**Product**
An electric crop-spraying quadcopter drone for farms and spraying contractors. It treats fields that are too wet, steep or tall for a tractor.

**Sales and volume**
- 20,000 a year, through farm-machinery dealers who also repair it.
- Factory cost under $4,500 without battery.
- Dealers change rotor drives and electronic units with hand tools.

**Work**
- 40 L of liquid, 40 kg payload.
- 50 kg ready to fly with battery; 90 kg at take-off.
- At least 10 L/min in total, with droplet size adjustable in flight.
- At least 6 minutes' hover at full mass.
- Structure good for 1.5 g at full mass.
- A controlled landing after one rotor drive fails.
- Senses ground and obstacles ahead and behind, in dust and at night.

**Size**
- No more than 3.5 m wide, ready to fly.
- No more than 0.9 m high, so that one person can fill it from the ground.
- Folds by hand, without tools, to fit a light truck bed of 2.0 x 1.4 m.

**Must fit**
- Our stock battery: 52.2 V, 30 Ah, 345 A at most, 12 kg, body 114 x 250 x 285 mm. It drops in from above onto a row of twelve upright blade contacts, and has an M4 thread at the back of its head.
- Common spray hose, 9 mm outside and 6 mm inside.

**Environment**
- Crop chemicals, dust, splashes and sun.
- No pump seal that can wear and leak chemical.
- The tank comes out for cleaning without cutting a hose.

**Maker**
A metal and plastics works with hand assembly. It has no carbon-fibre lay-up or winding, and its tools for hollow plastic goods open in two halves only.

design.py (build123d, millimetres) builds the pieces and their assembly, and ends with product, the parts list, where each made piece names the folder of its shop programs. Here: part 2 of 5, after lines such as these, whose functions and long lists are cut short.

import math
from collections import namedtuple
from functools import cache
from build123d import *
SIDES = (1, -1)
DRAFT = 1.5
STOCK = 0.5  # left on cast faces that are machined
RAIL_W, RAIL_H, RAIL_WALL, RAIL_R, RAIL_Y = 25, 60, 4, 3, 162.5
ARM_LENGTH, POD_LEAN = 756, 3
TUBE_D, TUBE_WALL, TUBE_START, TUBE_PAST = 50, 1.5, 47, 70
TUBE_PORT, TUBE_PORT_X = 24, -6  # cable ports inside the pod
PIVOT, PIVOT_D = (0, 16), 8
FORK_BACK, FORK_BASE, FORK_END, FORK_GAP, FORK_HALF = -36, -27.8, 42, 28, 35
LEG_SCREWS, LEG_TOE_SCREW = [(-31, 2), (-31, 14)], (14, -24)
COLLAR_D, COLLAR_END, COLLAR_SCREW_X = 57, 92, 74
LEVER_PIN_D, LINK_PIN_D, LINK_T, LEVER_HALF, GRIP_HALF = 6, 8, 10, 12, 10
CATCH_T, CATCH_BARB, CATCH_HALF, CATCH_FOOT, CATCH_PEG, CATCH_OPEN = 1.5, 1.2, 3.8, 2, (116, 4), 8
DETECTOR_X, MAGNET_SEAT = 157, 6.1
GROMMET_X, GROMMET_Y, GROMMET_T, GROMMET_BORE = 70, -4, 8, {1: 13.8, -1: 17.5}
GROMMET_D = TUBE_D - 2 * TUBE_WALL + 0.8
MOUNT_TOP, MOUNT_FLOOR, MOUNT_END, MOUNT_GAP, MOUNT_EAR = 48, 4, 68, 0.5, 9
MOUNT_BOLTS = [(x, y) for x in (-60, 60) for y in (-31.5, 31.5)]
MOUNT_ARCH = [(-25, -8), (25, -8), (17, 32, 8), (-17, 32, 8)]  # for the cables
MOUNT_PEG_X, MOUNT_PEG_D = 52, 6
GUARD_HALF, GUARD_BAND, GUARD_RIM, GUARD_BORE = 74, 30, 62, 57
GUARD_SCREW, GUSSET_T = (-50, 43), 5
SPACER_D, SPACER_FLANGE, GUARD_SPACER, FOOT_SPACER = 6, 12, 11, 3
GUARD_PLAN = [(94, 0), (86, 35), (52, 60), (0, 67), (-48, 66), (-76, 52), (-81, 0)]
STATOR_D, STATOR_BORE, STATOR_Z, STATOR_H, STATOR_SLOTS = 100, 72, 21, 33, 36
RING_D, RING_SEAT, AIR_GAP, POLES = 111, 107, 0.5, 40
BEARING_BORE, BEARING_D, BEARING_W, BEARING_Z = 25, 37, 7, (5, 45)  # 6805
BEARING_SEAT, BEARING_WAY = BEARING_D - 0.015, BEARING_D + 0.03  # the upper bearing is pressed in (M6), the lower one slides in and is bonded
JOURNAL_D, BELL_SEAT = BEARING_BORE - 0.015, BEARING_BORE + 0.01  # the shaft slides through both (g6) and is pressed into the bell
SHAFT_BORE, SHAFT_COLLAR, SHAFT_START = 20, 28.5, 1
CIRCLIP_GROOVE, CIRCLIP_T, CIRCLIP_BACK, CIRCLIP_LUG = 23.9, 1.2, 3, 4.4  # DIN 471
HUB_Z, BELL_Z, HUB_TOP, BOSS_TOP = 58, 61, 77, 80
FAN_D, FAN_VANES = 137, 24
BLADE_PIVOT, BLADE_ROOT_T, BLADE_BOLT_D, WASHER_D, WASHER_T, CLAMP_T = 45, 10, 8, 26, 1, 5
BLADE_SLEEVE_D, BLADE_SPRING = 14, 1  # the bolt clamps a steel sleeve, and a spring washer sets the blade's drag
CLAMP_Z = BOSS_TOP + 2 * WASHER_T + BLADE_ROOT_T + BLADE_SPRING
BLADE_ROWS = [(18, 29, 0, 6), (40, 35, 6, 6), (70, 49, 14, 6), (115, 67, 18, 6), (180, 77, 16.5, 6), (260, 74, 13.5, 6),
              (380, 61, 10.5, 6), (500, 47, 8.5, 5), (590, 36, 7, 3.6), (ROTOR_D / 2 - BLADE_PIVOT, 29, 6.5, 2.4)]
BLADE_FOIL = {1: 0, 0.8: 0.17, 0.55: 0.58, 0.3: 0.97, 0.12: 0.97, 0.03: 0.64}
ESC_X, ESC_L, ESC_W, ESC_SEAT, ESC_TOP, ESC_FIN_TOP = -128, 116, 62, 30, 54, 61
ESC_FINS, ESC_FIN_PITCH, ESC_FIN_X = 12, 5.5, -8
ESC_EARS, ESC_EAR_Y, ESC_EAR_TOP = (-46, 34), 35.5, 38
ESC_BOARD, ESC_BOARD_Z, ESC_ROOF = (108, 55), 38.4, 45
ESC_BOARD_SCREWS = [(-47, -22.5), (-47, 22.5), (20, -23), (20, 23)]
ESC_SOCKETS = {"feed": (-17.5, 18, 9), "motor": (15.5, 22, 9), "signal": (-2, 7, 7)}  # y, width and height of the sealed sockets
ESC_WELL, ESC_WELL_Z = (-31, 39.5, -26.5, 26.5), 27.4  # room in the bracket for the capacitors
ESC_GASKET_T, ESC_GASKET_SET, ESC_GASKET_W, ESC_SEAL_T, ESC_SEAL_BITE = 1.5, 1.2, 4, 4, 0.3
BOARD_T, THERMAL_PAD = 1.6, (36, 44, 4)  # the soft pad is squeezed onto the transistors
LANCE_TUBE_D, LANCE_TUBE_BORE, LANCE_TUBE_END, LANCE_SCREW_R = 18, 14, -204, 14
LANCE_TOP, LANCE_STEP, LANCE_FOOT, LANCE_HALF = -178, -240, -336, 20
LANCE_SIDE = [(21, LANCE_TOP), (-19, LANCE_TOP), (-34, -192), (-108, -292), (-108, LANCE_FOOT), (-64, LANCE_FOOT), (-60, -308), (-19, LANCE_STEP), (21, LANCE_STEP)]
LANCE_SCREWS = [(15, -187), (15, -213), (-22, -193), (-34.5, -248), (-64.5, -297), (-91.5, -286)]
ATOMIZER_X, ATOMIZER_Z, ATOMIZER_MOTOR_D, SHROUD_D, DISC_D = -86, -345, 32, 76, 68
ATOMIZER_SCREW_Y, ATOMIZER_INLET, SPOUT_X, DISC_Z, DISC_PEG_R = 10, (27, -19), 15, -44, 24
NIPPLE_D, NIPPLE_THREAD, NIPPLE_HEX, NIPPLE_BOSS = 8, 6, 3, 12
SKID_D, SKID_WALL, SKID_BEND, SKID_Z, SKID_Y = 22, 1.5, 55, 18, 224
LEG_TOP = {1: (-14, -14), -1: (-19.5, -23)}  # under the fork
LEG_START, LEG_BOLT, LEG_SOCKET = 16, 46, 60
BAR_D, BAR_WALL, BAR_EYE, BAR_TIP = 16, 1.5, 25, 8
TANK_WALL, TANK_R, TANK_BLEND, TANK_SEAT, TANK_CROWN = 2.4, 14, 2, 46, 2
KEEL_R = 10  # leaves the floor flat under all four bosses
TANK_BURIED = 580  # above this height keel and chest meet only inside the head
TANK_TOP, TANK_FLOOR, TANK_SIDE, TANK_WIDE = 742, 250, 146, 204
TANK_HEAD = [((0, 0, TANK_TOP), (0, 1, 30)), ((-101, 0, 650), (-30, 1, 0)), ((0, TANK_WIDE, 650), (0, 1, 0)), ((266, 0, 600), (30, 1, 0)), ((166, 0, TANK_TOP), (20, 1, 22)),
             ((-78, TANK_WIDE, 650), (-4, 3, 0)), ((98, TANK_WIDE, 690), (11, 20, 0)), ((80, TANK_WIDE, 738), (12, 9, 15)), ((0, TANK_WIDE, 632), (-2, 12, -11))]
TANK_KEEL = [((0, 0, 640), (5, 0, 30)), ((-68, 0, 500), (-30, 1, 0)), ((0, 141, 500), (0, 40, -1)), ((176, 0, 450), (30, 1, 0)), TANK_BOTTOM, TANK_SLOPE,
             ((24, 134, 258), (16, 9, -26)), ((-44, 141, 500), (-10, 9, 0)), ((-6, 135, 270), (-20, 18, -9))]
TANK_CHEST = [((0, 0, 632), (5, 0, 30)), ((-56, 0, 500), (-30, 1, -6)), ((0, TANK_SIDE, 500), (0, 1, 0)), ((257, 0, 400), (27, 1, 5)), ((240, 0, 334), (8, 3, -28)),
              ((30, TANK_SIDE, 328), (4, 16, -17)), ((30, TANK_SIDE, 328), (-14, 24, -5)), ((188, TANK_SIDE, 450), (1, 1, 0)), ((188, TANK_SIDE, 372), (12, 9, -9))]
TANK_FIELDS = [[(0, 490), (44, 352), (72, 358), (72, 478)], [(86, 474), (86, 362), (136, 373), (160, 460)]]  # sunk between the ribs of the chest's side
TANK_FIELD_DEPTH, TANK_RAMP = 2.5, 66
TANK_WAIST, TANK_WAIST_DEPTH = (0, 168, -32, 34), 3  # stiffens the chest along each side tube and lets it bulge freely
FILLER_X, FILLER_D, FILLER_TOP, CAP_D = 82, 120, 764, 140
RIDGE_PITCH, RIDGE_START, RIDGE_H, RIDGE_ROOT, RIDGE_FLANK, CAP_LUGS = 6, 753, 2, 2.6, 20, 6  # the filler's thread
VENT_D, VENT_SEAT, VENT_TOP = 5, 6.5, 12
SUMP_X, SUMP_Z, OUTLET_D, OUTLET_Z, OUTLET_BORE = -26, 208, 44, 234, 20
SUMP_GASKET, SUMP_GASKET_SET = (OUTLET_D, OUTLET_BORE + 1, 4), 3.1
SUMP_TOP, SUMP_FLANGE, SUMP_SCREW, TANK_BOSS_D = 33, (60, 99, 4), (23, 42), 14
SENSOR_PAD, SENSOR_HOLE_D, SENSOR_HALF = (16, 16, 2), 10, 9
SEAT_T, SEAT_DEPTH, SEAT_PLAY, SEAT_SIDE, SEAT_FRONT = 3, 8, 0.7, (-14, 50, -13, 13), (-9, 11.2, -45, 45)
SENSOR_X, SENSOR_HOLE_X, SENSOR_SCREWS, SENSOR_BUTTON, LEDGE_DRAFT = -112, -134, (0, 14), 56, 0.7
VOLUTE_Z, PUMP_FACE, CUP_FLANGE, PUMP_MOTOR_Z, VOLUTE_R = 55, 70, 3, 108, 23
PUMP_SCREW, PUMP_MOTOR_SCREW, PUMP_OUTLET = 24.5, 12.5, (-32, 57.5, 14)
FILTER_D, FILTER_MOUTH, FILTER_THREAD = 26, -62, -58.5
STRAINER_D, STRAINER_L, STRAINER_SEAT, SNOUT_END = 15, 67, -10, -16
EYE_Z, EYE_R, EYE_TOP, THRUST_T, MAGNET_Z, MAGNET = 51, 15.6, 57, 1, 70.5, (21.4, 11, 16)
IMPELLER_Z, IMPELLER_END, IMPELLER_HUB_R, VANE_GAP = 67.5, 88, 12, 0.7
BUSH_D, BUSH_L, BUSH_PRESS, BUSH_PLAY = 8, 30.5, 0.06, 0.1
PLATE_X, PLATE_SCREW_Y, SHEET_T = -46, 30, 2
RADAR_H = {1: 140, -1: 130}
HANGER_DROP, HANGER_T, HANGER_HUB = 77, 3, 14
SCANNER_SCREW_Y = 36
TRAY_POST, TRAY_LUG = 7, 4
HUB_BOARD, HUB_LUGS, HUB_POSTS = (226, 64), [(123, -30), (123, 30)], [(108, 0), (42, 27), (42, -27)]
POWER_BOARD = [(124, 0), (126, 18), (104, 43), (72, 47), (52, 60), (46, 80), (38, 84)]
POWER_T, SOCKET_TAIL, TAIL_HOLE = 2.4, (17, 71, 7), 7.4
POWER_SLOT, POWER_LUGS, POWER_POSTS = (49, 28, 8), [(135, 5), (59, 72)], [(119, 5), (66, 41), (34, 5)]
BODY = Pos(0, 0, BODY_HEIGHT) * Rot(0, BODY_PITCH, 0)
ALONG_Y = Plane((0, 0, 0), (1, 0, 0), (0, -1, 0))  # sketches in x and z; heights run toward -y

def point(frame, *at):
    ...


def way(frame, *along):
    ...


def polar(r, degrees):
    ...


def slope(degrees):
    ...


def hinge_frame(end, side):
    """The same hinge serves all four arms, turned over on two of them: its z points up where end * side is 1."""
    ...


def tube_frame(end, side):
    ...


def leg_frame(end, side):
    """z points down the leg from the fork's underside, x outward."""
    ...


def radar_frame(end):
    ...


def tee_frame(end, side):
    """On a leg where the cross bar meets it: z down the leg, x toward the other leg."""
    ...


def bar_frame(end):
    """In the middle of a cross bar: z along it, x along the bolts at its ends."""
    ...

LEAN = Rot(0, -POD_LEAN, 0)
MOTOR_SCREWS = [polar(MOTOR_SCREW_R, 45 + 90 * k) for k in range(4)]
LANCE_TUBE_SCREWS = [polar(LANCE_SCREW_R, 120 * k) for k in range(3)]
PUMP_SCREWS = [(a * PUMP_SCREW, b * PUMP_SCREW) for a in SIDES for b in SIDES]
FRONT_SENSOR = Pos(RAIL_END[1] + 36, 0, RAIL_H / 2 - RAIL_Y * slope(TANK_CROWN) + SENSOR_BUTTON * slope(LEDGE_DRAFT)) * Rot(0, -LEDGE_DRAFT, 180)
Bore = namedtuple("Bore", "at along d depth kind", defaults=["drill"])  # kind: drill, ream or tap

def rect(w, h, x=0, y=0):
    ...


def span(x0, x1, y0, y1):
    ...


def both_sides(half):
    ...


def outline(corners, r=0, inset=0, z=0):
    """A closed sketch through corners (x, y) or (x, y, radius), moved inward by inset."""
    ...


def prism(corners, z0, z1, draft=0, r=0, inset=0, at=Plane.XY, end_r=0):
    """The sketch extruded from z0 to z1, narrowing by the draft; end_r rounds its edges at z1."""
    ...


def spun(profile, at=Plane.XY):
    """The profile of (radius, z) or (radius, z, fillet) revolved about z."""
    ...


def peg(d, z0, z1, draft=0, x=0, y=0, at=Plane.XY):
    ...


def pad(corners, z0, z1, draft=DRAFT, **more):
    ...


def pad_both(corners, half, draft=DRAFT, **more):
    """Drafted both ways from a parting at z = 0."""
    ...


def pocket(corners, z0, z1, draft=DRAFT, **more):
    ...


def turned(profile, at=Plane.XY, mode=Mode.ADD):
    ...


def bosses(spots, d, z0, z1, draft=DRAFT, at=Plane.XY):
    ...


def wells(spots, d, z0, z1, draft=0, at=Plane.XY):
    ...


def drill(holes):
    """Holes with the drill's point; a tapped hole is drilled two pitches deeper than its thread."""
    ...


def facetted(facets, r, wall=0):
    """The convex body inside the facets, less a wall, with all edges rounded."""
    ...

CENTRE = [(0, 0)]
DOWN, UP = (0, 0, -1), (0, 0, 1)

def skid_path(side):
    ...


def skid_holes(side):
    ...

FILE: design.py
def make_skid(side):
    corners = skid_path(side)
    with BuildPart() as skid:
        with BuildLine() as path:
            last = corners[0]
            for before, corner, after in zip(corners, corners[1:], corners[2:]):
                a, b = (corner - before).normalized(), (after - corner).normalized()
                back = SKID_BEND * slope(a.get_angle(b) / 2)
                Line(last, corner - a * back)
                last = corner + b * back
                TangentArc(corner - a * back, last, tangent=a)
            Line(last, corners[-1])
        with BuildSketch(Plane(corners[0], z_dir=corners[1] - corners[0])):
            Circle(SKID_D / 2)
            Circle(SKID_D / 2 - SKID_WALL, mode=Mode.SUBTRACT)
        sweep(path=path.wire())
        drill(skid_holes(side))
    return skid.part


BRACKET_T, SOCKET_D, SOCKET_BLEND = 8, 30, 2


def bracket_seat(end, side):
    """The fork's coordinates as seen from the leg, and the sign of its z that points down."""
    return leg_frame(end, side).inverse() * hinge_frame(end, side), -end * side


def skid_bracket_holes(end, side):
    fork, down = bracket_seat(end, side)
    return [Bore((0, 0, LEG_SOCKET), DOWN, SKID_D + 0.25, LEG_SOCKET - LEG_START), Bore((SOCKET_D / 2 + 1, 0, LEG_BOLT), (-1, 0, 0), 5.3, SOCKET_D + 2),
            *(Bore(point(fork, x, y, down * FORK_HALF), way(fork, 0, 0, down), d, BRACKET_T + 0.5) for (x, y), d in ((PIVOT, 8.4), *((s, 5.5) for s in (*LEG_SCREWS, LEG_TOE_SCREW))))]


def make_skid_bracket(end, side, raw=False):
    fork, down = bracket_seat(end, side)
    seat = Plane(point(fork, 0, 0, down * FORK_HALF), z_dir=way(fork, 0, 0, down))
    x, y = LEG_TOP[end]
    flange = [tuple(point(fork, a, b, down * (FORK_HALF + 2)))[:2] for a, b in ((-40, y - 21), (LEG_TOE_SCREW[0] + 8, LEG_TOE_SCREW[1] - 15), (14, 28), (-41, 23))]
    with BuildPart() as bracket:
        add(prism(flange, -40, 40, 1, 8).split(seat.offset(BRACKET_T), Keep.BOTTOM))
        bosses(CENTRE, SOCKET_D + 2 * (LEG_BOLT + 20) * slope(1), -20, LEG_SOCKET, 1)
        foot = point(fork, x, y, down * (FORK_HALF + BRACKET_T)).Z
        turned([(0, foot - 12), (SOCKET_D / 2 + SOCKET_BLEND + 0.4, foot - 12), (SOCKET_D / 2 + SOCKET_BLEND, foot + 6), (SOCKET_D / 2, foot + 22), (0, foot + 22)])
        toward = point(fork, -17, 22, down * FORK_HALF)
        rib = Rot(0, 0, math.degrees(math.atan2(toward.Y, toward.X)))
        reach = math.hypot(toward.X, toward.Y)
        web = prism(span(0, reach, -2.8, 2.8), -30, LEG_SOCKET - 4, 1, at=rib)
        add(web.split(Plane(point(rib, 14, 0, LEG_SOCKET - 6), z_dir=way(rib, LEG_SOCKET - 12 - toward.Z, 0, reach - 14)), Keep.BOTTOM))
        split(bisect_by=seat, keep=Keep.TOP)
        split(bisect_by=Plane(point(fork, FORK_BACK + 0.1, 0, 0), z_dir=way(fork, 1, 0, 0)), keep=Keep.TOP)
        wells(CENTRE, SKID_D - 3, LEG_START, -20, -6)
        if raw:
            wells(CENTRE, SKID_D - 0.5, LEG_SOCKET, LEG_START, 1)
        else:
            drill(skid_bracket_holes(end, side))
    return bracket.part


def make_skid_foot():
    """z = 0 is the tube's axis."""
    with BuildPart() as foot:
        pad(rect(38, 29), -4, -SKID_Z, 8, r=5)
        wells(CENTRE, SKID_D, -30, 30, at=Plane.YZ)
        wells(CENTRE, SPACER_FLANGE + 0.6, -SKID_Z, 4.5 - SKID_Z, 1)
        wells(CENTRE, SPACER_D, 0, -SKID_Z)
        for s in SIDES:
            pocket(rect(5, 19, s * 11.5), -SKID_Z, 4 - SKID_Z, 3, r=1.5)
    return foot.part


TEE_EAR, TEE_D = 3.5, 28.5
TEE_HOLES = [Bore((x, TEE_D / 2, 0), (0, -1, 0), 4.3, TEE_D + 1) for x in (0, BAR_EYE)]


def make_bar_tee(raw=False):
    """A collar bolted to the leg, with two ears for the cross bar."""
    with BuildPart() as tee:
        for s in SIDES:
            pad_both(span(5, BAR_EYE + 8, s * (BAR_D / 2 + 0.05), s * (BAR_D / 2 + TEE_EAR)), 10, 0.6, r=1)
            bosses(CENTRE, TEE_D, 0, s * 13, 1)
        for s in SIDES:
            wells(CENTRE, SKID_D + 0.2, 0, s * 13, -0.6)
        if not raw:
            drill(TEE_HOLES)
    return tee.part


def bar_half(end):
    return point(tee_frame(end, 1), BAR_EYE, 0, 0).Y


def hanger_frame(side):
    """On an end face of the rear radar: y up, z away from it."""
    return radar_frame(-1) * (Rot(0, 180, 0) if side > 0 else Pos(0, 0, RADAR_H[-1]))


def cross_bar_holes(end):
    holes = [Bore((BAR_D / 2, 0, s * bar_half(end)), (-1, 0, 0), 4.3, BAR_D + 1) for s in SIDES]
    hangers = [bar_frame(end).inverse() * hanger_frame(s) for s in SIDES if end < 0]
    return holes + [Bore(point(h, BAR_D / 2, HANGER_DROP, HANGER_HUB / 2), way(h, -1, 0, 0), 4.3, BAR_D + 1) for h in hangers]


def make_cross_bar(end):
    with BuildPart() as bar:
        turned(span(BAR_D / 2 - BAR_WALL, BAR_D / 2, -bar_half(end) - BAR_TIP, bar_half(end) + BAR_TIP), Rot(0, 0, 90))
        drill(cross_bar_holes(end))
    return bar.part


HANGER_W = BAR_D + 2 * TEE_EAR
HANGER_HOLES = [Bore((HANGER_W / 2, HANGER_DROP, HANGER_HUB / 2), (-1, 0, 0), 4.3, HANGER_W + 1)]
SCANNER_SCREWS = [(0, s * SCANNER_SCREW_Y) for s in SIDES]


def make_radar_hanger(raw=False):
    with BuildPart() as hanger:
        pad(both_sides([(8, -44, 6), (16, 0, 20), (10, HANGER_DROP - 8)]), 0, HANGER_T)
        pad(rect(HANGER_W, HANGER_W, 0, HANGER_DROP), 0, HANGER_HUB, 0.6, r=7)
        for s in SIDES:
            pad(span(s * 6.5, s * 8.5, 14, HANGER_DROP - 9), 2, 9, 1)
        wells([(0, HANGER_DROP)], BAR_D + 0.2, 0, HANGER_HUB, -0.6)
        wells(SCANNER_SCREWS, 4.5, 0, HANGER_T)
        wells(CENTRE, 18, 0, HANGER_T)
        if not raw:
            drill(HANGER_HOLES)
    return hanger.part


# ---------------------------------------------------------------- arm and pod

def arm_tube_holes(end, side):
    hinge = tube_frame(end, side).inverse() * hinge_frame(end, side)
    r = TUBE_D / 2
    holes = [Bore(point(hinge, x, -r, 0), way(hinge, 0, 1, 0), d, 4) for x, d in ((DETECTOR_X, 8), CATCH_PEG)]
    for s in SIDES:
        holes += [Bore(point(hinge, COLLAR_SCREW_X, 0, s * r), way(hinge, 0, 0, -s), 5.1, 3), Bore((ARM_LENGTH + s * MOUNT_PEG_X, 0, s * r), (0, 0, -s), MOUNT_PEG_D + 0.2, 3),
                  Bore((ARM_LENGTH + TUBE_PORT_X, s * r, 0), (0, -s, 0), TUBE_PORT, 6), Bore((ARM_LENGTH + ESC_X, s * r, 0), (0, -s, 0), 4, 3)]
    return holes + ([Bore((ARM_LENGTH, 0, -r), UP, TUBE_PORT, 6)] if end < 0 else [])


def make_arm_tube(end, side):
    with BuildPart() as tube:
        turned(span(TUBE_D / 2 - TUBE_WALL, TUBE_D / 2, TUBE_START, ARM_LENGTH + TUBE_PAST), Plane.YZ.rotated((40, 0, 0)))
        drill(arm_tube_holes(end, side))
    return tube.part


def make_arm_grommet(end):
    """Keeps spray out of the tube and grips the arm's cable"""
    with BuildPart() as grommet:
        bosses(CENTRE, GROMMET_D, 0, GROMMET_T, 0)
        wells([(GROMMET_Y, 0)], GROMMET_BORE[end], 0, GROMMET_T)
    return grommet.part


def make_plug(bore, d):
    """A hollow plug with a rim: closes an arm tube, or a blade clamp over its hollow shaft."""
    r = bore / 2
    with BuildPart() as plug:
        turned([(0, 0), (r - 2, 0), (r - 1.7, -5), (r - 0.4, -5), (r + 0.3, -4), (r + 0.4, 0), (d / 2, 0), (d / 2 - 0.3, 2, 1), (0, 2)])
    return plug.part


MOUNT_HOLES = [*(Bore(point(LEAN, x, y, MOUNT_TOP), way(LEAN, *DOWN), 5.5, MOUNT_FLOOR + 1) for x, y in MOTOR_SCREWS),
               *(Bore(point(LEAN, x, y, MOUNT_TOP), way(LEAN, *DOWN), 3, MOUNT_FLOOR + 2, "tap") for x, y in LANCE_TUBE_SCREWS),
               Bore(point(LEAN, 0, 0, MOUNT_TOP), way(LEAN, *DOWN), LANCE_TUBE_D + 0.25, MOUNT_FLOOR + 1),
               *(Bore(point(LEAN, s * GUARD_SCREW[0], 4, GUARD_SCREW[1]), (0, -1, 0), 4.5, 8) for s in SIDES),
               *(Bore((x, y, MOUNT_EAR), DOWN, 5.5, MOUNT_EAR) for x, y in MOUNT_BOLTS)]


def make_motor_mount(raw=False):
    """Half of the twin mount: two saddles on the tube and a pedestal for one motor"""
    r = TUBE_D / 2
    with BuildPart() as mount:
        turned([(0, -5), (41, -5), (36.5, MOUNT_TOP, 1.5), (0, MOUNT_TOP)], LEAN)
        bosses(CENTRE, TUBE_D + 5, -MOUNT_END, MOUNT_END, 0, Plane.YZ)
        for s in SIDES:
            pad(rect(15, 75, s * MOUNT_BOLTS[-1][0]), 0, MOUNT_EAR, r=5)
            eye = point(LEAN, -s * GUARD_SCREW[0], 0, GUARD_SCREW[1])
            pad(span(s * 30, eye.X + s * 7, -GUSSET_T / 2 - 0.3, GUSSET_T / 2 + 0.3), 22, eye.Z + 6, 1)
        wells(MOUNT_BOLTS, 10.5, MOUNT_EAR, 30, -2)
        wells(CENTRE, 78, MOUNT_TOP, MOUNT_TOP + 12, -8, LEAN)
        turned([(0, -6), (39, -6), (34.7, MOUNT_TOP - MOUNT_FLOOR, 1.5), (0, MOUNT_TOP - MOUNT_FLOOR)], LEAN, Mode.SUBTRACT)
        wells(CENTRE, TUBE_D, -80, 80, 0, Plane.YZ)
        pocket(MOUNT_ARCH, -50, 50, 0, at=ALONG_Y)
        turned([(16.85, MOUNT_TOP), (BEARING_D / 2 - 0.03, MOUNT_TOP), (BEARING_D / 2 - 0.2, MOUNT_TOP + BEARING_Z[0]), (17.2, MOUNT_TOP + BEARING_Z[0])], LEAN)  # pilot; it keeps the bearings in
        bosses([(MOUNT_PEG_X, 0)], MOUNT_PEG_D, r + 1, r - 2, 3)
        split(bisect_by=Plane.XY.offset(MOUNT_GAP))
        if not raw:
            drill(MOUNT_HOLES)
    return mount.part


def guard_section(z):
    rim = [polar(GUARD_RIM, math.degrees(math.atan2(y, x))) for x, y in GUARD_PLAN]
    corners = [Vector(x, y, z) for x, y in (GUARD_PLAN if abs(z) <= GUARD_BAND else rim)]
    edges = []
    for a, b in zip(corners, corners[1:]):
        radius = 220 if abs(z) <= GUARD_BAND else GUARD_RIM
        bulge = radius - math.sqrt(radius**2 - (b - a).length**2 / 4)
        edges.append(Edge.make_three_point_arc(a, (a + b) / 2 + (b - a).normalized().cross(Vector(UP)) * bulge, b))
    return Wire([*edges, Edge.make_line(corners[-1], corners[0])])


GUARD_SCREWS = [(GUARD_SCREW[0], s * GUARD_SCREW[1]) for s in SIDES]
GUARD_SEAT = 14


def guard_rooms():
    """For the plugs, the controllers' ends, the mount's ears and the tube's end"""
    return [prism(span(-130, -8, -32.5, 32.5), 0, -56.5, 1, 4, at=ALONG_Y), prism(span(-130, -61, -38, 38), 0, -70, 1, 4, at=ALONG_Y), prism(span(20, 70, -22, 22), 0, -39.5, 1, 4, at=ALONG_Y),
            spun([(0, 20), (32.5, 20), (32.5, 74.5), (0, 76.5)], Plane.YZ.rotated((180, 0, 0)))]


def make_pod_guard():
    """One of two like halves of bead foam; a peg and a socket join their noses."""
    with BuildPart() as guard:
        add(Solid.make_loft([guard_section(z) for z in (-GUARD_HALF, -GUARD_BAND, GUARD_BAND, GUARD_HALF)], ruled=True))
        add(prism(rect(300, 2 * GUARD_HALF - 1), 0, -80, 1, at=ALONG_Y), mode=Mode.INTERSECT)
        posts = [peg(18, -GUSSET_T / 2, -70, -1, x, z, ALONG_Y) for x, z in GUARD_SCREWS]
        add(peg(2 * GUARD_BORE, -80, 80, at=Rot(0, 0, -90)).cut(*posts), mode=Mode.SUBTRACT)
        add(guard_rooms(), mode=Mode.SUBTRACT)
        wells(GUARD_SCREWS, SPACER_FLANGE + 0.6, -GUARD_SEAT, -70, -1, ALONG_Y)
        wells(GUARD_SCREWS, SPACER_D, 0, -GUARD_SEAT, -0.6, ALONG_Y)
        bosses([(85, 16)], 8, 0, 6, 2, ALONG_Y)
        wells([(85, -16)], 8, 0, -7, 2, ALONG_Y)
    return guard.part


# ---------------------------------------------------------------- motor and propeller

BASE_TOP = STATOR_Z + STATOR_H
BASE_SEAT = STATOR_BORE - 0.04
BASE_SHOULDER = BEARING_Z[1] + BEARING_W
MOTOR_BASE_HOLES = [Bore((x, y, 0), UP, 5, 10, "tap") for x, y in MOTOR_SCREWS]


def make_motor_base(raw=False):
    """Bearing tower and stator carrier, joined by a floor and four ribs"""
    seat, bore, slip = BASE_SEAT / 2, BEARING_SEAT / 2, BEARING_WAY / 2
    outside = [(seat + 0.8, STATOR_Z + 0.4), (seat + 0.3, BASE_TOP)] if raw else [(seat, STATOR_Z), (seat, BASE_TOP - 0.5), (seat - 0.5, BASE_TOP)]
    inside = [(16.5, BASE_SHOULDER - 0.4), (bore - 1, BASE_SHOULDER - 0.4), (bore - 0.3, 0)] if raw else [(16.5, BASE_SHOULDER), (bore, BASE_SHOULDER), (bore, BEARING_Z[1]), (slip, BEARING_Z[1] - 1), (slip, 0.5), (slip + 0.5, 0)]
    with BuildPart() as base:
        turned([(37.6, 0), (37.2, outside[0][1]), *outside, (34, BASE_TOP), (33.3, 3, 1), (21.6, 3, 1), (20.9, BASE_TOP), (16.6, BASE_TOP), *inside])
        for k in range(4):
            pad(span(20, 35, -4.8, 4.8), 2, 15, 2, at=Rot(0, 0, 45 + 90 * k))
            pad(span(20, 35, -1.6, 1.6), 14, 44, 1, at=Rot(0, 0, 45 + 90 * k))
        if raw:
            wells(MOTOR_SCREWS, 3.8, 0, 10, 2)
        else:
            drill(MOTOR_BASE_HOLES)
    return base.part


BELL_SPIGOT, BELL_BORE = RING_SEAT - 0.04, BEARING_BORE - 0.04
BLADE_PIVOTS = [(s * BLADE_PIVOT, 0) for s in SIDES]
BELL_HOLES = [Bore((x, y, BOSS_TOP), DOWN, BLADE_BOLT_D, BOSS_TOP - BELL_Z + 3, "tap") for x, y in BLADE_PIVOTS]


def make_motor_bell(raw=False):
    """Spoked end of the rotor; its two bosses are the lower jaws for the blades."""
    spigot, bore = BELL_SPIGOT / 2, BELL_BORE / 2
    with BuildPart() as bell:
        turned([(50.3, HUB_Z), (spigot + raw * 0.3, HUB_Z), (spigot + raw * STOCK, BELL_Z), (RING_D / 2, BELL_Z), (RING_D / 2 - 0.07, 65), (50.2, 65), (50, BELL_Z)])
        turned([(0, HUB_Z), (17.4, HUB_Z), (17.6, BELL_Z), (27.6, BELL_Z), (27.2, HUB_TOP - 2), (25, HUB_TOP - 2), (24.9, HUB_TOP), (0, HUB_TOP)])
        for k in range(6):
            pad(span(26, 52, -2.2, 2.2) if k % 3 else span(26, 36, -3, 3), BELL_Z, 68 if k % 3 else 72, 2, at=Rot(0, 0, 60 * k))
        bosses(BLADE_PIVOTS, WASHER_D + 1, BELL_Z, BOSS_TOP)
        ribs = [prism(span(14, 28, -1.5, 1.5), BELL_Z, HUB_TOP, -2, at=Rot(0, 0, 60 * k)) for k in range(6)]
        add(spun([(17.6, BELL_Z), (24.6, BELL_Z), (24, HUB_TOP - 4, 1), (18.2, HUB_TOP - 4, 1)]).cut(*ribs), mode=Mode.SUBTRACT)
        for x, y in BLADE_PIVOTS:
            turned([(7.4, BOSS_TOP), (10.6, BOSS_TOP), (10.1, BELL_Z + 7), (7.9, BELL_Z + 7)], Pos(x, y), Mode.SUBTRACT)
        if raw:
            wells(CENTRE, BELL_BORE - 0.6, HUB_Z, HUB_TOP, 1)
            wells(BLADE_PIVOTS, 6.4, BOSS_TOP, BELL_Z, 1.5)
        else:
            turned([(0, HUB_Z), (bore + 0.5, HUB_Z), (bore, HUB_Z + 0.5), (bore, HUB_TOP), (0, HUB_TOP)], mode=Mode.SUBTRACT)
            drill(BELL_HOLES)
    return bell.part


GROOVES = [(BEARING_Z[0] - CIRCLIP_T - 0.1, BEARING_Z[0]), (HUB_TOP, HUB_TOP + CIRCLIP_T + 0.1)]  # one circlip under the bearings, one over the bell
SHAFT_END = HUB_TOP + 4


def make_motor_shaft():
    r, seat, c = JOURNAL_D / 2, BELL_SEAT / 2, 0.5
    with BuildPart() as shaft:
        turned([(SHAFT_BORE / 2, SHAFT_START), (r - c, SHAFT_START), (r, SHAFT_START + c), (r, BASE_SHOULDER), (SHAFT_COLLAR / 2, BASE_SHOULDER), (SHAFT_COLLAR / 2, HUB_Z), (seat, HUB_Z),
                (seat, SHAFT_END - c), (seat - c, SHAFT_END), (SHAFT_BORE / 2, SHAFT_END)])
        for groove in GROOVES:
            turned(span(CIRCLIP_GROOVE / 2, r + 1, *groove), mode=Mode.SUBTRACT)
    return shaft.part


FAN_CONE = [(25.2, HUB_TOP), (30, HUB_TOP), (FAN_D / 2, 70)]


def make_fan_disc():
    """Sheds water, and its vanes draw air through the windings."""
    (r0, z0), (r1, z1), (r2, z2) = FAN_CONE
    with BuildPart() as fan:
        turned([(r0, z0), (r1, z1), (r2 - 0.1, z2), (r2, z2 - 2), (r1, z1 - 2), (r0, z0 - 2)])
        add([prism(span(59, r2 - 0.6, -0.8, 0.8), z2, 62, 1, at=Rot(0, 0, 360 * (k + 0.5) / FAN_VANES)) for k in range(FAN_VANES)])
        wells(BLADE_PIVOTS, WASHER_D + 1.6, 66, BOSS_TOP, DRAFT)
    return fan.part


CLAMP_TOP, CLAMP_BORE = CLAMP_Z + CLAMP_T, 21
CLAMP_HOLES = [Bore((x, y, CLAMP_TOP), DOWN, BLADE_BOLT_D + 0.1, CLAMP_T + 1) for x, y in BLADE_PIVOTS]


def make_blade_clamp(raw=False):
    """The blade bolts draw it down on their two sleeves; its skirt holds the fan disc."""
    with BuildPart() as clamp:
        pad(both_sides([(12, -22), (BLADE_PIVOT + 14, -12, 11), (BLADE_PIVOT + 14, 12, 11), (12, 22)]), CLAMP_Z, CLAMP_TOP, 2)
        bosses(CENTRE, 57, CLAMP_Z, CLAMP_TOP, 2)
        turned([(24.7, CLAMP_Z), (27.9, CLAMP_Z), (27.5, HUB_TOP), (25.3, HUB_TOP)])
        wells(CENTRE, CLAMP_BORE + 0.2, CLAMP_TOP, CLAMP_Z, 1.2)
        if not raw:
            drill(CLAMP_HOLES)
    return clamp.part


def blade_point(row, hand, along, up=0):
    """A point of a section: along is 0 at the leading edge and 1 at the trailing edge."""
    x, chord, pitch, _ = row
    ahead = (0.5 - 0.08 * min(x / 170, 1) - along) * chord
    cos, sin = polar(1, pitch)
    return Vector(x, hand * (ahead * cos - up * sin), ahead * sin + up * cos)


def blade_section(row, hand):
    stations = list(BLADE_FOIL)
    half = [(row[3] - 0.8) * share / 2 for share in BLADE_FOIL.values()]
    upper = [blade_point(row, hand, s, 0.4 + 1.4 * h) for s, h in zip(stations, half)]
    lower = [blade_point(row, hand, s, -0.4 - 0.6 * h) for s, h in zip(stations, half)]
    spacing = [-s**0.6 for s in stations] + [0] + [s**0.6 for s in reversed(stations)]
    return Wire([Edge.make_spline([*upper, blade_point(row, hand, 0), *reversed(lower)], parameters=spacing), Edge.make_line(lower[0], upper[0])])


def make_blade(hand):
    """hand 1 turns counterclockwise, seen from above."""
    with BuildPart() as blade:
        add(Solid.make_loft([blade_section(row, hand) for row in BLADE_ROWS]))
        pad_both([(-16, -16, 13.5), (24, -16, 6), (38, -7, 5), (38, 7, 5), (24, 16, 6), (-16, 16, 13.5)], BLADE_ROOT_T / 2)
        for s in SIDES:
            face, floor = s * BLADE_ROOT_T / 2, s * 2
            turned([(10, face), (12.2, face), (12, floor), (10.2, floor)], mode=Mode.SUBTRACT)
            for t in SIDES:
                pocket([(14.5, t * 1.2), (35, t * 1.2), (35, t * 5.4), (23, t * 13.4), (5, t * 13.4), (12, t * 8.4)], face, floor, 3, r=1)
        wells(CENTRE, BLADE_SLEEVE_D + 0.2, -BLADE_ROOT_T, BLADE_ROOT_T)
    return blade.part


def make_ring(d, bore, thick):
    """Washers, gaskets, spacers and plain rings."""
    with BuildPart() as ring:
        with BuildSketch():
            Circle(d / 2)
            Circle(bore / 2, mode=Mode.SUBTRACT)
        extrude(amount=thick)
    return ring.part


# Headed pins: shank, length, head diameter and height. z = 0 is under the head.
Pin = namedtuple("Pin", "d length head high")
PIVOT_BOLT, PIVOT_THREAD, PIVOT_FLATS = Pin(PIVOT_D - 0.1, 90, 17, 5), 14, 14
PIVOT_KEY, LEVER_PIN_KEY, KEY_FLOOR = 4, 3, 1
BLADE_BOLT, BLADE_THREAD, BLADE_KEY = Pin(BLADE_BOLT_D - 0.05, 33, 16, 4.5), 17, 5
LEVER_PIN, LEVER_PIN_GROOVE = Pin(LEVER_PIN_D, 2 * FORK_HALF + 3, 12, 2.5), (5, 0.75)


def hexagon(flats):
    return [polar(flats / math.sqrt(3), 60 * k) for k in range(6)]


def bolt_profile(pin, thread):
    r, major = pin.d / 2, math.ceil(pin.d) / 2
    return [(0, -pin.length), (major - 0.7, -pin.length), (major, 0.7 - pin.length), (major, thread - pin.length), (r, thread - pin.length), (r, 0), (pin.head / 2, 0),
            (pin.head / 2, pin.high - 1), (pin.head / 2 - 1.5, pin.high), (0, pin.high)]


def make_pivot_bolt():
    with BuildPart() as bolt:
        turned(bolt_profile(PIVOT_BOLT, PIVOT_THREAD))
        add(prism(hexagon(PIVOT_FLATS), -100, 10), mode=Mode.INTERSECT)
        pocket(hexagon(PIVOT_KEY), PIVOT_BOLT.high, 2 * KEY_FLOOR, 0)
    return bolt.part


def make_blade_bolt():
    with BuildPart() as bolt:
        turned(bolt_profile(BLADE_BOLT, BLADE_THREAD))
        pocket(hexagon(BLADE_KEY), BLADE_BOLT.high, KEY_FLOOR, 0)
    return bolt.part


def lever_pin_profile():
    d, length, head, high = LEVER_PIN
    return [(0, -length), (d / 2 - 0.5, -length), (d / 2, 0.5 - length), (d / 2, 0), (head / 2, 0), (head / 2, high - 0.6), (head / 2 - 0.6, high), (0, high)]


def make_lever_pin():
    with BuildPart() as pin:
        turned(lever_pin_profile())
        pocket(hexagon(LEVER_PIN_KEY), LEVER_PIN.high, KEY_FLOOR, 0)
        turned(span(LEVER_PIN_GROOVE[0] / 2, 5, -2 * FORK_HALF - LEVER_PIN_GROOVE[1] - 0.1, -2 * FORK_HALF - 0.1), mode=Mode.SUBTRACT)
    return pin.part


# ---------------------------------------------------------------- speed controller

ESC_EAR_SPOTS = [(x, s * ESC_EAR_Y) for x in ESC_EARS for s in SIDES]
ESC_BOARD_TOP = ESC_BOARD_Z + BOARD_T

ESC_CASE_HOLES = [*(Bore((x, y, ESC_SEAT), UP, 4.5, 9) if y > 0 else Bore((x, y, ESC_SEAT), UP, 4, 10, "tap") for x, y in ESC_EAR_SPOTS),
                  *(Bore((x, y, ESC_BOARD_TOP), UP, 3, 5.5, "tap") for x, y in ESC_BOARD_SCREWS),
                  *(Bore((-ESC_L / 2, s * 10, 46), (1, 0, 0), 5, 4) for s in SIDES)]


def make_controller_bracket():
    """One of two saddles round the tube; its top closes the controller's case, and its four posts set the gasket's squeeze."""
    with BuildPart() as bracket:
        pad(rect(ESC_L, ESC_W), ESC_SEAT - ESC_GASKET_SET, 0.5, -1, r=5)
        bosses(ESC_EAR_SPOTS, 10, ESC_SEAT, 0.5, -1)
        pocket(span(*ESC_WELL), ESC_SEAT, ESC_WELL_Z, 3, r=2)
        for x in (-38, 0, 38):
            pocket(rect(36, ESC_W - 3, x), 0.5, ESC_WELL_Z - 2, 1, r=3.5, end_r=1.2)
        wells(CENTRE, TUBE_D, -ESC_L, ESC_L, 0, Plane.YZ)
        bosses(CENTRE, 4, ESC_WELL_Z - 1, TUBE_D / 2 - 2, 1)  # peg in the tube's wall
        wells(ESC_EAR_SPOTS, 5.2, 0.5, ESC_SEAT, 0.6)
    return bracket.part


ESC_GASKET = [[(x, y, r) for x, y in rect(ESC_L - 2 * inset, ESC_W - 2 * inset)] for inset, r in ((0, 5), (ESC_GASKET_W, 2))]


def make_controller_gasket():
    with BuildPart() as gasket:
        pad(ESC_GASKET[0], 0, ESC_GASKET_T, 0)
        pocket(ESC_GASKET[1], 0, ESC_GASKET_T, 0)
    return gasket.part


def make_controller_seal():
    """Rubber end wall of the case, squeezed round the three sockets; z runs along the arm"""
    half, top = ESC_W / 2 - 2 + ESC_SEAL_BITE, ESC_TOP - 2 + ESC_SEAL_BITE
    with BuildPart() as seal:
        pad(both_sides([(half, ESC_SEAT), (half - (top - ESC_SEAT) * slope(1.2), top)]), 0, ESC_SEAL_T, 1)
        for y, width, high in ESC_SOCKETS.values():
            pocket(rect(width - 2 * ESC_SEAL_BITE, high - 2 * ESC_SEAL_BITE, y, ESC_BOARD_TOP + high / 2), ESC_SEAL_T, 0, 3)
    return seal.part


def case_room():
    """Open at the outboard end, which the rubber seal closes."""
    return prism(span(2 - ESC_L / 2, ESC_L, 2 - ESC_W / 2, ESC_W / 2 - 2), ESC_SEAT, ESC_TOP - 2, 1.2, 3)


def make_controller_case(raw=False):
    first = ESC_FIN_X - (ESC_FINS - 1) * ESC_FIN_PITCH / 2
    fins = [first + k * ESC_FIN_PITCH for k in range(ESC_FINS)]
    with BuildPart() as case:
        pad(rect(ESC_L, ESC_W), ESC_SEAT, ESC_TOP, 1, r=5)
        pocket(span(fins[0], fins[-1], -40, 40), ESC_TOP, ESC_ROOF + 2, 0)
        add([prism(rect(2.6, ESC_W + 3, x), ESC_SEAT, ESC_FIN_TOP, 1.2) for x in fins])
        for s in SIDES:
            pocket([(s * 26, ESC_FIN_TOP + 1), (s * 34, ESC_FIN_TOP - 7), (s * 34, ESC_FIN_TOP + 1)], -ESC_L, ESC_L, 0, at=Plane.YZ)
        for x, y in ESC_EAR_SPOTS:
            pad(rect(10, 13, x, y - math.copysign(1.5, y)), ESC_SEAT, ESC_EAR_TOP, 2, r=4.5)
        roof = prism(span(fins[0] - 1, fins[-1] + 1, -40, 40), ESC_ROOF, ESC_TOP, -2)
        posts = [prism(rect(7.5, 12, x, y + math.copysign(2.3, y)), ESC_BOARD_TOP, ESC_TOP - 1, -2, 3) for x, y in ESC_BOARD_SCREWS]
        bosses([s for s in ESC_BOARD_SCREWS if s[0] > 0], 8, ESC_ROOF, ESC_TOP - 3, 2)
        add(case_room().cut(roof, *posts), mode=Mode.SUBTRACT)
        if not raw:
            drill(ESC_CASE_HOLES)
    return case.part


def make_controller_lens():
    """Lens of the arm light; its two pegs lead the light out of the case."""
    with BuildPart() as lens:
        pad(rect(20, 50), 0, 1.6, r=5)
        pad(rect(19.8, 49.8), 1.6, 4, 20, r=4.9)
        bosses([(4, s * 10) for s in SIDES], 4.9, 0, -2.5, 1)
    return lens.part


def make_board(corners, screws, thick=BOARD_T):
    with BuildPart() as board:
        pad(corners, 0, thick, 0)
        wells(screws, 3.2, 0, thick)
    return board.part


def make_controller_board():
    return make_board(rect(*ESC_BOARD), ESC_BOARD_SCREWS)


def make_power_board():
    x, y, _ = SOCKET_TAIL
    with BuildPart() as board:
        add(make_board(both_sides(POWER_BOARD), both_sides(POWER_POSTS), POWER_T))
        wells([(s * x, y) for s in SIDES], TAIL_HOLE, 0, POWER_T)
        with BuildSketch(), Locations((0, POWER_SLOT[0])):
            SlotOverall(*POWER_SLOT[1:])
        extrude(amount=POWER_T, mode=Mode.SUBTRACT)
    return board.part


def make_hub_board():
    return make_board(rect(*HUB_BOARD), both_sides(HUB_POSTS))


def make_tray(end):
    """Tray of the hub board in the nose, or of the power board in the tail."""
    board = rect(*HUB_BOARD) if end > 0 else both_sides(POWER_BOARD)
    lugs, posts = (both_sides(HUB_LUGS), both_sides(HUB_POSTS)) if end > 0 else (both_sides(POWER_LUGS), both_sides(POWER_POSTS))
    with BuildPart() as tray:
        pad(board, 0, TRAY_POST + 3, 1, r=0.5, inset=-2.8)
        for x, y in lugs:
            pad(rect(20, 14, x - math.copysign(3, x), y), 0, TRAY_LUG, 2, r=6.5)
        pocket(board, TRAY_POST + 3, 2, 1, r=1.2, inset=-0.7, end_r=1)
        bosses(posts, 6.5, 2, TRAY_POST, 1)
        wells(posts, 2.3, TRAY_POST, 0)
        wells(lugs, 4.5, 0, TRAY_LUG)
        if end > 0:
            add([prism(rect(1.6, 5, x, s * (HUB_BOARD[1] / 2 + 3.5)), 0, TRAY_POST + 1, 1) for x in range(-100, 101, 25) for s in SIDES])
        else:
            pocket(span(-34, 34, 64, 81), 2, 0, 3, r=2)  # the battery socket's tails pass here
    return tray.part


# ---------------------------------------------------------------- lance and atomizer

LANCE_FLANGE = (36, 2.5)
LANCE_SEAT = MOUNT_FLOOR - MOUNT_TOP
LANCE_THREAD = (LANCE_TOP + 24, LANCE_TUBE_END)
LANCE_RIB, LANCE_FLATS = (-199, -195), 15.8
LANCE_NUT = (30, 22)
LANCE_TUBE_HOLES = [Bore((x, y, LANCE_SEAT + LANCE_FLANGE[1]), DOWN, 3.4, 3.5) for x, y in LANCE_TUBE_SCREWS]


def make_lance_tube():
    """Stands still inside the lower motor's hollow shaft and carries hose and wires"""
    r, bore, top = LANCE_TUBE_D / 2, LANCE_TUBE_BORE / 2, LANCE_SEAT + LANCE_FLANGE[1]
    with BuildPart() as tube:
        turned([(bore, LANCE_TUBE_END), (r - 0.6, LANCE_TUBE_END), (r, LANCE_TUBE_END + 0.6), (r, LANCE_SEAT), (LANCE_FLANGE[0] / 2, LANCE_SEAT),
                (LANCE_FLANGE[0] / 2, top), (bore + 1, top), (bore, top - 1)])
        for s in SIDES:
            pocket(span(-10, 10, s * LANCE_FLATS / 2, s * 12), LANCE_RIB[0] - 0.05, LANCE_RIB[1] + 0.05, 0)  # these flats clock the shells
        drill(LANCE_TUBE_HOLES)
    return tube.part


LANCE_NUT_HOLES = [Bore((0, 0, LANCE_NUT[1]), DOWN, LANCE_TUBE_D, LANCE_NUT[1] + 2, "tap")]


def make_lance_nut(raw=False):
    d, high = LANCE_NUT
    with BuildPart() as nut:
        turned([(0, 0), (d / 2, 0), (d / 2 - 0.1, 3), (12.6, 3), (12.2, high), (0, high)])
        add([prism(span(11, d / 2 - 0.2, -1.5, 1.5), 2, high - 1, 1, at=Rot(0, 0, 30 * k)) for k in range(12)])
        wells(CENTRE, LANCE_TUBE_D - 1.6, high, 0, -0.6)
        if not raw:
            drill(LANCE_NUT_HOLES)
    return nut.part


def lance_seats(side):
    """For the tube, its flats, the valve's square neck, the motor and its square waist."""
    return [peg(LANCE_TUBE_D, LANCE_TOP + 3, LANCE_TOP - 5), peg(LANCE_TUBE_D, LANCE_TUBE_END, LANCE_TOP - 5) & prism(rect(30, LANCE_FLATS), LANCE_TUBE_END, LANCE_TOP),
            prism(rect(20.4, 10, 0, LANCE_STEP), 0, -side * 10, 1, at=ALONG_Y), peg(ATOMIZER_MOTOR_D, LANCE_FOOT - 3, LANCE_FOOT + 6, x=ATOMIZER_X),
            prism(rect(26.6, 10, ATOMIZER_X, -311), 0, -side * 13, 1, at=ALONG_Y)]


def make_lance_shell(side):
    """The left shell takes the screws' heads, the right one their threads; between them they clamp tube, valve and motor.

    Their upper rib lies on a steel nut at the tube's end, and the lance nut holds them down on it."""
    out = -side
    with BuildPart() as shell:
        pad(LANCE_SIDE, 0, out * LANCE_HALF, 2, r=6, at=ALONG_Y)
        chamfer(shell.faces().sort_by(Axis.Y)[-1 if side > 0 else 0].edges(), 2)
        pocket(LANCE_SIDE, 0, out * (LANCE_HALF - 2.5), 2, r=6, inset=2.5, at=ALONG_Y, end_r=1.5)
        for rib in (span(-106.5, -62.5, -312, -309.6), span(-20, 19.5, *LANCE_RIB)):
            pad(rib, out * (LANCE_HALF - 2), out * 0.2, 1, at=ALONG_Y)
        fillet([edge for edge in shell.edges(Select.NEW) if edge.is_interior and abs(edge.center().Y) > 1], 0.8)  # root of the rib that carries the lance
        bosses(LANCE_SCREWS, 9.6 if side > 0 else 7, out * (LANCE_HALF - 2), 0, 1, ALONG_Y)
        if side > 0:
            wells(LANCE_SCREWS, 6.6, out * LANCE_HALF, out * 3, 1, ALONG_Y)
        else:
            for x, z in LANCE_SCREWS[:2]:
                pad(span(x, 19.5, z - 3, z + 3), out * (LANCE_HALF - 2), out * 0.2, 1, at=ALONG_Y)
        wells(LANCE_SCREWS, 3.3 if side > 0 else 2.4, 0, out * (LANCE_HALF - 2.5), 0.6, ALONG_Y)
        add(lance_seats(side), mode=Mode.SUBTRACT)
    return shell.part


def spout_bores():
    x, z = ATOMIZER_INLET
    return peg(4.8, x, SPOUT_X, 0.8, 0, z, Plane.YZ), peg(5, z - 6, -4, 0.6, at=Pos(SPOUT_X, 0) * Rot(0, 0, 180))


SPOUT_HOLES = [Bore((ATOMIZER_INLET[0], 0, ATOMIZER_INLET[1]), (-1, 0, 0), NIPPLE_D, NIPPLE_THREAD + 2, "tap")]


def make_atomizer_housing(raw=False):
    """z = 0 is the motor's face. The spout pours into the eye of the upper disc."""
    x, z = ATOMIZER_INLET
    with BuildPart() as housing:
        turned([(4, 0), (16.2, 0), (16.4, 8), (19, 8), (21.5, -1), (23.5, -32, 1.5), (SHROUD_D / 2 - 0.3, -34), (SHROUD_D / 2, -39), (SHROUD_D / 2 - 2, -39), (SHROUD_D / 2 - 2.2, -36.2, 1.1), (21.4, -34.2, 2), (19.3, -3, 1.3), (4, -3)])
        bosses([(0, z)], NIPPLE_BOSS + 0.5, 20.6, x, 2, Plane.YZ)
        pad(span(10.5, 21, -5.8, 5.8), -2, z - 6, 1, r=1.5)
        add(spout_bores(), mode=Mode.SUBTRACT)
        wells([(0, s * ATOMIZER_SCREW_Y) for s in SIDES], 3.4, 0, -3)
        if not raw:
            drill(SPOUT_HOLES)
    return housing.part


DISC_PEGS = [polar(DISC_PEG_R, 120 * k + 10) for k in range(3)]


def make_lower_disc():
    """Ribbed spinning disc; its hub is screwed to the end of the flatted shaft."""
    with BuildPart() as disc:
        turned([(0, 0), (DISC_D / 2, 0), (DISC_D / 2 - 0.3, 1.6), (5, 1.6, 1), (4.6, 16), (0, 16)])
        add([prism(span(19, DISC_D / 2 - 1, -0.6, 0.6), 1, 3.5, 1, at=Rot(0, 0, 20 * k)) for k in range(18)])
        bosses(DISC_PEGS, 2.95, 1, 5, 0)
        add(peg(5.05, 2, 16, -0.6) - prism(span(2.02, 4, -3, 3), 2, 16, 0.6), mode=Mode.SUBTRACT)
        wells(CENTRE, 2.8, 0, 2)
    return disc.part


def make_upper_disc():
    with BuildPart() as disc:
        turned([(18, 0), (DISC_D / 2, 0), (DISC_D / 2 - 0.3, 1.5), (18.3, 1.5)])
        wells(DISC_PEGS, 3, 0, 1.5)
    return disc.part


# ---------------------------------------------------------------- tank and pumps

def ridge_half(height):
    return RIDGE_ROOT / 2 - height * slope(RIDGE_FLANK)


@cache
def tank_body(wall=0):
    """A wide head rests on the load sensors. Under it a chest with ribbed sides hangs through the frame, and a keel runs down to the sump."""
    seat = (tuple(point(BODY, 0, RAIL_Y, TANK_SEAT)), tuple(way(BODY, 0, slope(TANK_CROWN), -1)))
    filler, outlet = FILLER_D / 2 - wall, OUTLET_D / 2 - wall
    with BuildPart() as body:
        add(facetted(TANK_KEEL, KEEL_R, wall))
        add(facetted(TANK_CHEST, TANK_R, wall))
        fillet([edge for edge in body.edges(Select.NEW) if edge.is_interior and edge.center().Z < TANK_BURIED], 4 + wall)
        add(facetted([*TANK_HEAD, seat], TANK_R, wall))
        fillet([edge for edge in body.edges(Select.NEW) if edge.is_interior], TANK_BLEND + wall)
        for s in SIDES:
            for corners, depth, frame in (*((field, TANK_FIELD_DEPTH, Pos()) for field in TANK_FIELDS), (span(*TANK_WAIST), TANK_WAIST_DEPTH, BODY)):
                pocket(corners, s * (TANK_SIDE + 0.5 - wall), s * (TANK_SIDE - depth - wall), TANK_RAMP, r=10, inset=-wall * slope(45 - TANK_RAMP / 2), at=frame * Location(ALONG_Y))
        bosses([(FILLER_X, 0)], 2 * filler, TANK_TOP - 10, FILLER_TOP + bool(wall), 0)
        fillet([edge for edge in body.edges(Select.NEW) if edge.is_interior], 5 + wall)
        turned([(0, TANK_FLOOR + 10), (outlet, TANK_FLOOR + 10), (outlet, OUTLET_Z + wall, 5.5 - wall), (0, OUTLET_Z + wall)], Pos(SUMP_X, 0))  # outlet well
        fillet([edge for edge in body.edges(Select.NEW) if edge.is_interior], 3 + wall)
        if not wall:
            with BuildLine() as path:
                Helix(RIDGE_PITCH, 1.5 * RIDGE_PITCH, filler, (FILLER_X, 0, RIDGE_START))
            section = Plane.XZ * Face(outline([(FILLER_X + filler + h, RIDGE_START + s * ridge_half(h)) for h, s in ((-0.5, -1), (RIDGE_H, -1), (RIDGE_H, 1), (-0.5, 1))]))
            sweep(section, path.line, is_frenet=True)
    return body.part


TANK_HOLES = [Bore((SUMP_X, 0, OUTLET_Z), UP, OUTLET_BORE, 5)]


def make_tank():
    with BuildPart() as tank:
        add(tank_body())
        add(tank_body(TANK_WALL), mode=Mode.SUBTRACT)
        drill(TANK_HOLES)
    return tank.part


def tank_seat_frame(side):
    """On the tank's shoulder over a load sensor (side 0 is the front one); x runs to the sensor's tip."""
    if side:
        return BODY * Pos(SENSOR_X + SENSOR_BUTTON, side * RAIL_Y, TANK_SEAT) * Rot(side * TANK_CROWN, 0, 0)
    return BODY * Pos(FRONT_SENSOR.position.X - SENSOR_BUTTON, 0, TANK_SEAT - RAIL_Y * slope(TANK_CROWN)) * Rot(0, 0, 180)


def make_tank_seat(front):
    """Spreads a sensor's push over the shoulder; its fork stands round the sensor's tip and locates the tank"""
    tip, half, wall = SENSOR_PAD[0] / 2 + SEAT_PLAY, SENSOR_HALF + SEAT_PLAY, 2.5
    with BuildPart() as seat:
        pad(span(*(SEAT_FRONT if front else SEAT_SIDE)), -SEAT_T, 2 * front, 1, r=2)
        if front:
            pocket([(-50, 50 * slope(TANK_CROWN)), (0, 0), (50, 50 * slope(TANK_CROWN)), (50, 5), (-50, 5)], -20, 20, 0, at=Plane.YZ)
        fork = [(-8, half), (tip, half), (tip, -half), (-8, -half), (-8, -half - wall), (tip + wall, -half - wall, 2), (tip + wall, half + wall, 2), (-8, half + wall)]
        pad(fork, -SEAT_T, -SEAT_T - SEAT_DEPTH, 3)
    return seat.part


GASKET_T, GASKET_SET = 2, 1.7


def cap_lugs():
    """Lugs that run under the neck's ridge, and over each the window through which it is moulded."""
    r, lugs, windows = FILLER_D / 2, [], []
    for k in range(CAP_LUGS):
        angle = 360 * (k + 0.5) / CAP_LUGS
        ridge, turn = RIDGE_START + RIDGE_PITCH * (angle - 8) / 360 - FILLER_TOP - GASKET_SET, Rot(0, 0, angle + 180)
        flank = [(r + h, ridge - ridge_half(h)) for h in (0.25, 2.5)]
        lugs.append(turn * (spun([(r + 0.3, ridge), (r + 3, ridge), (r + 3, ridge - 3.7), (r + 0.4, ridge - 3.2)]) & prism(rect(20, 14, -r), ridge, -20, 1)))
        windows.append(turn * (spun([*flank, (r + 2.75, 8), (r, 8)]) & prism(rect(20, 14.1, -r), ridge - 2, 8, -1)))
    return lugs, windows


def make_tank_cap():
    """z = 0 is the face on the gasket."""
    r, (lugs, windows) = FILLER_D / 2 + RIDGE_H + 0.25, cap_lugs()
    with BuildPart() as cap:
        turned([(VENT_D / 2, 3), (44, 3), (47, 0), (51.7, 0), (52, -4), (53.5, -4), (53.9, 0), (r, 0), (r + 0.2, -17), (r + 3.4, -17), (r + 3, 3, 2), (48.5, 3), (45.5, 6), (9, 6), (8, 9), (4.4, 9), (4.2, VENT_TOP), (VENT_D / 2, VENT_TOP)])
        wells(CENTRE, 12, 3, VENT_SEAT, 10)  # seat of the vent valve
        add([prism(span(r + 1, CAP_D / 2, -2, 2), -17, 2, 1.5, 1.2, at=Rot(0, 0, 15 * k)) for k in range(24)])
        add([prism(span(44, r + 0.5, -1.5, 1.5), 2, 7, 3, at=Rot(0, 0, 360 * k / CAP_LUGS)) for k in range(CAP_LUGS)])
        add(lugs)
        add(windows, mode=Mode.SUBTRACT)
    return cap.part


def pump_frame(side):
    return Rot(-90 * side, 0, 0)


SUMP_SEAT = OUTLET_Z - SUMP_Z - SUMP_GASKET_SET
SUMP_SCREWS = [(a * SUMP_SCREW[0], b * SUMP_SCREW[1]) for a in SIDES for b in SIDES]
SUMP_HOLES = [Bore((FILTER_THREAD, 0, 0), (1, 0, 0), FILTER_D, 17, "tap"), *(Bore((PUMP_OUTLET[0], s * PUMP_OUTLET[1], PUMP_OUTLET[2]), (1, 0, 0), NIPPLE_D, NIPPLE_THREAD + 2, "tap") for s in SIDES)]


def make_sump(raw=False):
    """Cross pipe under the tank, with a pump volute at each end. An elbow inside leads all the liquid into the strainer at its back.

    Four screws from below draw its flange against the tank's bosses, which clock it and set the gasket's squeeze."""
    x, y, z = PUMP_OUTLET
    flange = PUMP_FACE - 5.5
    with BuildPart() as sump:
        turned([(0, 0), (15, 0), (15.3, SUMP_SEAT - 3.6), (OUTLET_D / 2 + 3.2, SUMP_SEAT - 2), (OUTLET_D / 2 + 3.2, SUMP_TOP), (0, SUMP_TOP)])
        length, width, thick = SUMP_FLANGE
        for s in SIDES:
            add(prism(span(-width / 2, width / 2, SUMP_TOP - thick - 0.25, SUMP_TOP + 1), 0, s * length / 2, 0.6, at=Plane.YZ).split(Plane.XY.offset(SUMP_TOP), Keep.BOTTOM))
            pad_both(span(s * 12, s * (width / 2 - 1), 14, SUMP_TOP - 1), 1.5, 0.6, at=Plane.YZ)  # web down to the pipe
        bosses(CENTRE, FILTER_D + 7, 0, FILTER_MOUTH, 0.6, Plane.YZ)
        for s in SIDES:
            turned([(0, 0), (17.5, 0), (17.5, VOLUTE_Z - 3.6), (VOLUTE_R + 3, VOLUTE_Z - 2), (VOLUTE_R + 3, PUMP_FACE), (0, PUMP_FACE)], pump_frame(s))
            roof = prism([(-31, flange + 0.6), (0, flange), (31, flange + 0.6), (31, PUMP_FACE), (-31, PUMP_FACE)], -31, 31, at=ALONG_Y)
            add(pump_frame(s) * (roof & prism([(-30, -29.5, 5), (0, -30), (30, -29.5, 5), (30, 29.5, 5), (0, 30), (-30, 29.5, 5)], 0, PUMP_FACE)))
            bosses([(s * y, z)], NIPPLE_BOSS + 0.5, 0, x, 0.6, Plane.YZ)
            bosses([(s * PLATE_SCREW_Y, 0)], 10, -12, PLATE_X, 1, Plane.YZ)
        add(sump_cores(), mode=Mode.SUBTRACT)
        r = FILTER_D / 2
        add(spun([(0, FILTER_MOUTH), (r + 0.3, FILTER_MOUTH), (r + 0.2, FILTER_THREAD), (r - 1, FILTER_THREAD), (r - 1.6, 0), (0, 0)], Plane.YZ).cut(*sump_elbow()), mode=Mode.SUBTRACT)
        wells(SUMP_SCREWS, 5.5, SUMP_TOP, SUMP_TOP - thick - 1)
        wells(CENTRE, STRAINER_D + 0.3, SNOUT_END, STRAINER_SEAT, 1, Plane.YZ)
        wells(CENTRE, STRAINER_D - 2, STRAINER_SEAT, 0, 1, Plane.YZ)
        for s in SIDES:
            wells(PUMP_SCREWS, 4.3, PUMP_FACE, PUMP_FACE - 7, 0, pump_frame(s))
            wells([(s * y, z)], 5.2, x, -10, 0.6, Plane.YZ)
            wells([(s * PLATE_SCREW_Y, 0)], 3.5, PLATE_X, -18, 0.6, Plane.YZ)
        if not raw:
            drill(SUMP_HOLES)
    return sump.part


def sump_elbow():
    return [spun([(0, -9.6), (9.6, -9.6), (9.6, 6.1), (14.3, 6.5), (14.3, 20), (0, 20)]), peg(18.4, 0, SNOUT_END, 0.6, at=Plane.YZ)]


def sump_cores():
    """The two volutes with their halves of the pipe, and the neck with the cup that centres it on the tank."""
    volute = [(0, 0), (13.8, 0), (14.4, EYE_Z), (EYE_R, EYE_Z), (EYE_R + 0.1, VOLUTE_Z), (VOLUTE_R - 0.3, VOLUTE_Z), (VOLUTE_R, PUMP_FACE), (0, PUMP_FACE)]
    return [*(spun(volute, pump_frame(s)).cut(*sump_elbow()) for s in SIDES),
            spun([(0, -7), (6.8, -7), (7, 11), (10.3, 11), (10.5, SUMP_SEAT), (OUTLET_D / 2 + 0.3, SUMP_SEAT), (OUTLET_D / 2 + 0.6, SUMP_TOP), (0, SUMP_TOP)])]


KNOB_SHANK, KNOB_RUNOUT = 15, 2.4


def make_filter_knob(raw=False):
    """z = 0 is the face on its gasket; its bore takes the strainer's end and keeps it in the elbow."""
    r = FILTER_D / 2
    shank = [(r + 0.1, -KNOB_SHANK), (r + 0.3, 0)] if raw else [(r - 1, -KNOB_SHANK), (r, 1 - KNOB_SHANK), (r, 0)]  # thread M26 x 1.5
    with BuildPart() as knob:
        turned([(9.5, -KNOB_SHANK), *shank, (18, 0), (17.9, 3), (11.5, 3), (11.2, 17, 2), (0, 17), (0, 13.2), (STRAINER_D / 2 + 0.05, 13.2), (STRAINER_D / 2 + 0.15, 5), (9.2, 2)])
        add([prism(span(10, 22, -2, 2), 0, 16, 1.5, 1.5, at=Rot(0, 0, 60 * k)) for k in range(6)])
    return knob.part


CUP_END, SPINDLE_D, SPINDLE_Z = 97, 4, 50


def make_pump_cup():
    """Parts the wet side from the magnet ring, and holds the spindle"""
    top = PUMP_FACE + CUP_FLANGE
    with BuildPart() as cup:
        turned([(11.6, PUMP_FACE), (24.7, PUMP_FACE), (24.8, PUMP_FACE + 1.6), (27.3, PUMP_FACE + 1.6), (27.4, PUMP_FACE), (29.5, PUMP_FACE), (29.4, top), (13.2, top, 0.8), (12.9, 91, 1.5), (4.4, 91, 1), (4.2, CUP_END),
                (0, CUP_END), (0, CUP_END - 2), (SPINDLE_D / 2 - 0.02, CUP_END - 2), (SPINDLE_D / 2 - 0.02, 89), (11.3, 89, 0.9)])
        pad(span(28, 34, -6.5, 6.5), PUMP_FACE, top, at=Rot(0, 0, 45))  # fork round a post of the housing
        wells(PUMP_SCREWS[:1], 8.1, PUMP_FACE, top, -DRAFT)
    return cup.part


IMPELLER_HOLES = [Bore((0, 0, IMPELLER_END), DOWN, BUSH_D, IMPELLER_END - IMPELLER_Z + 3, "ream")]  # seat of the carbon bush, 8 mm
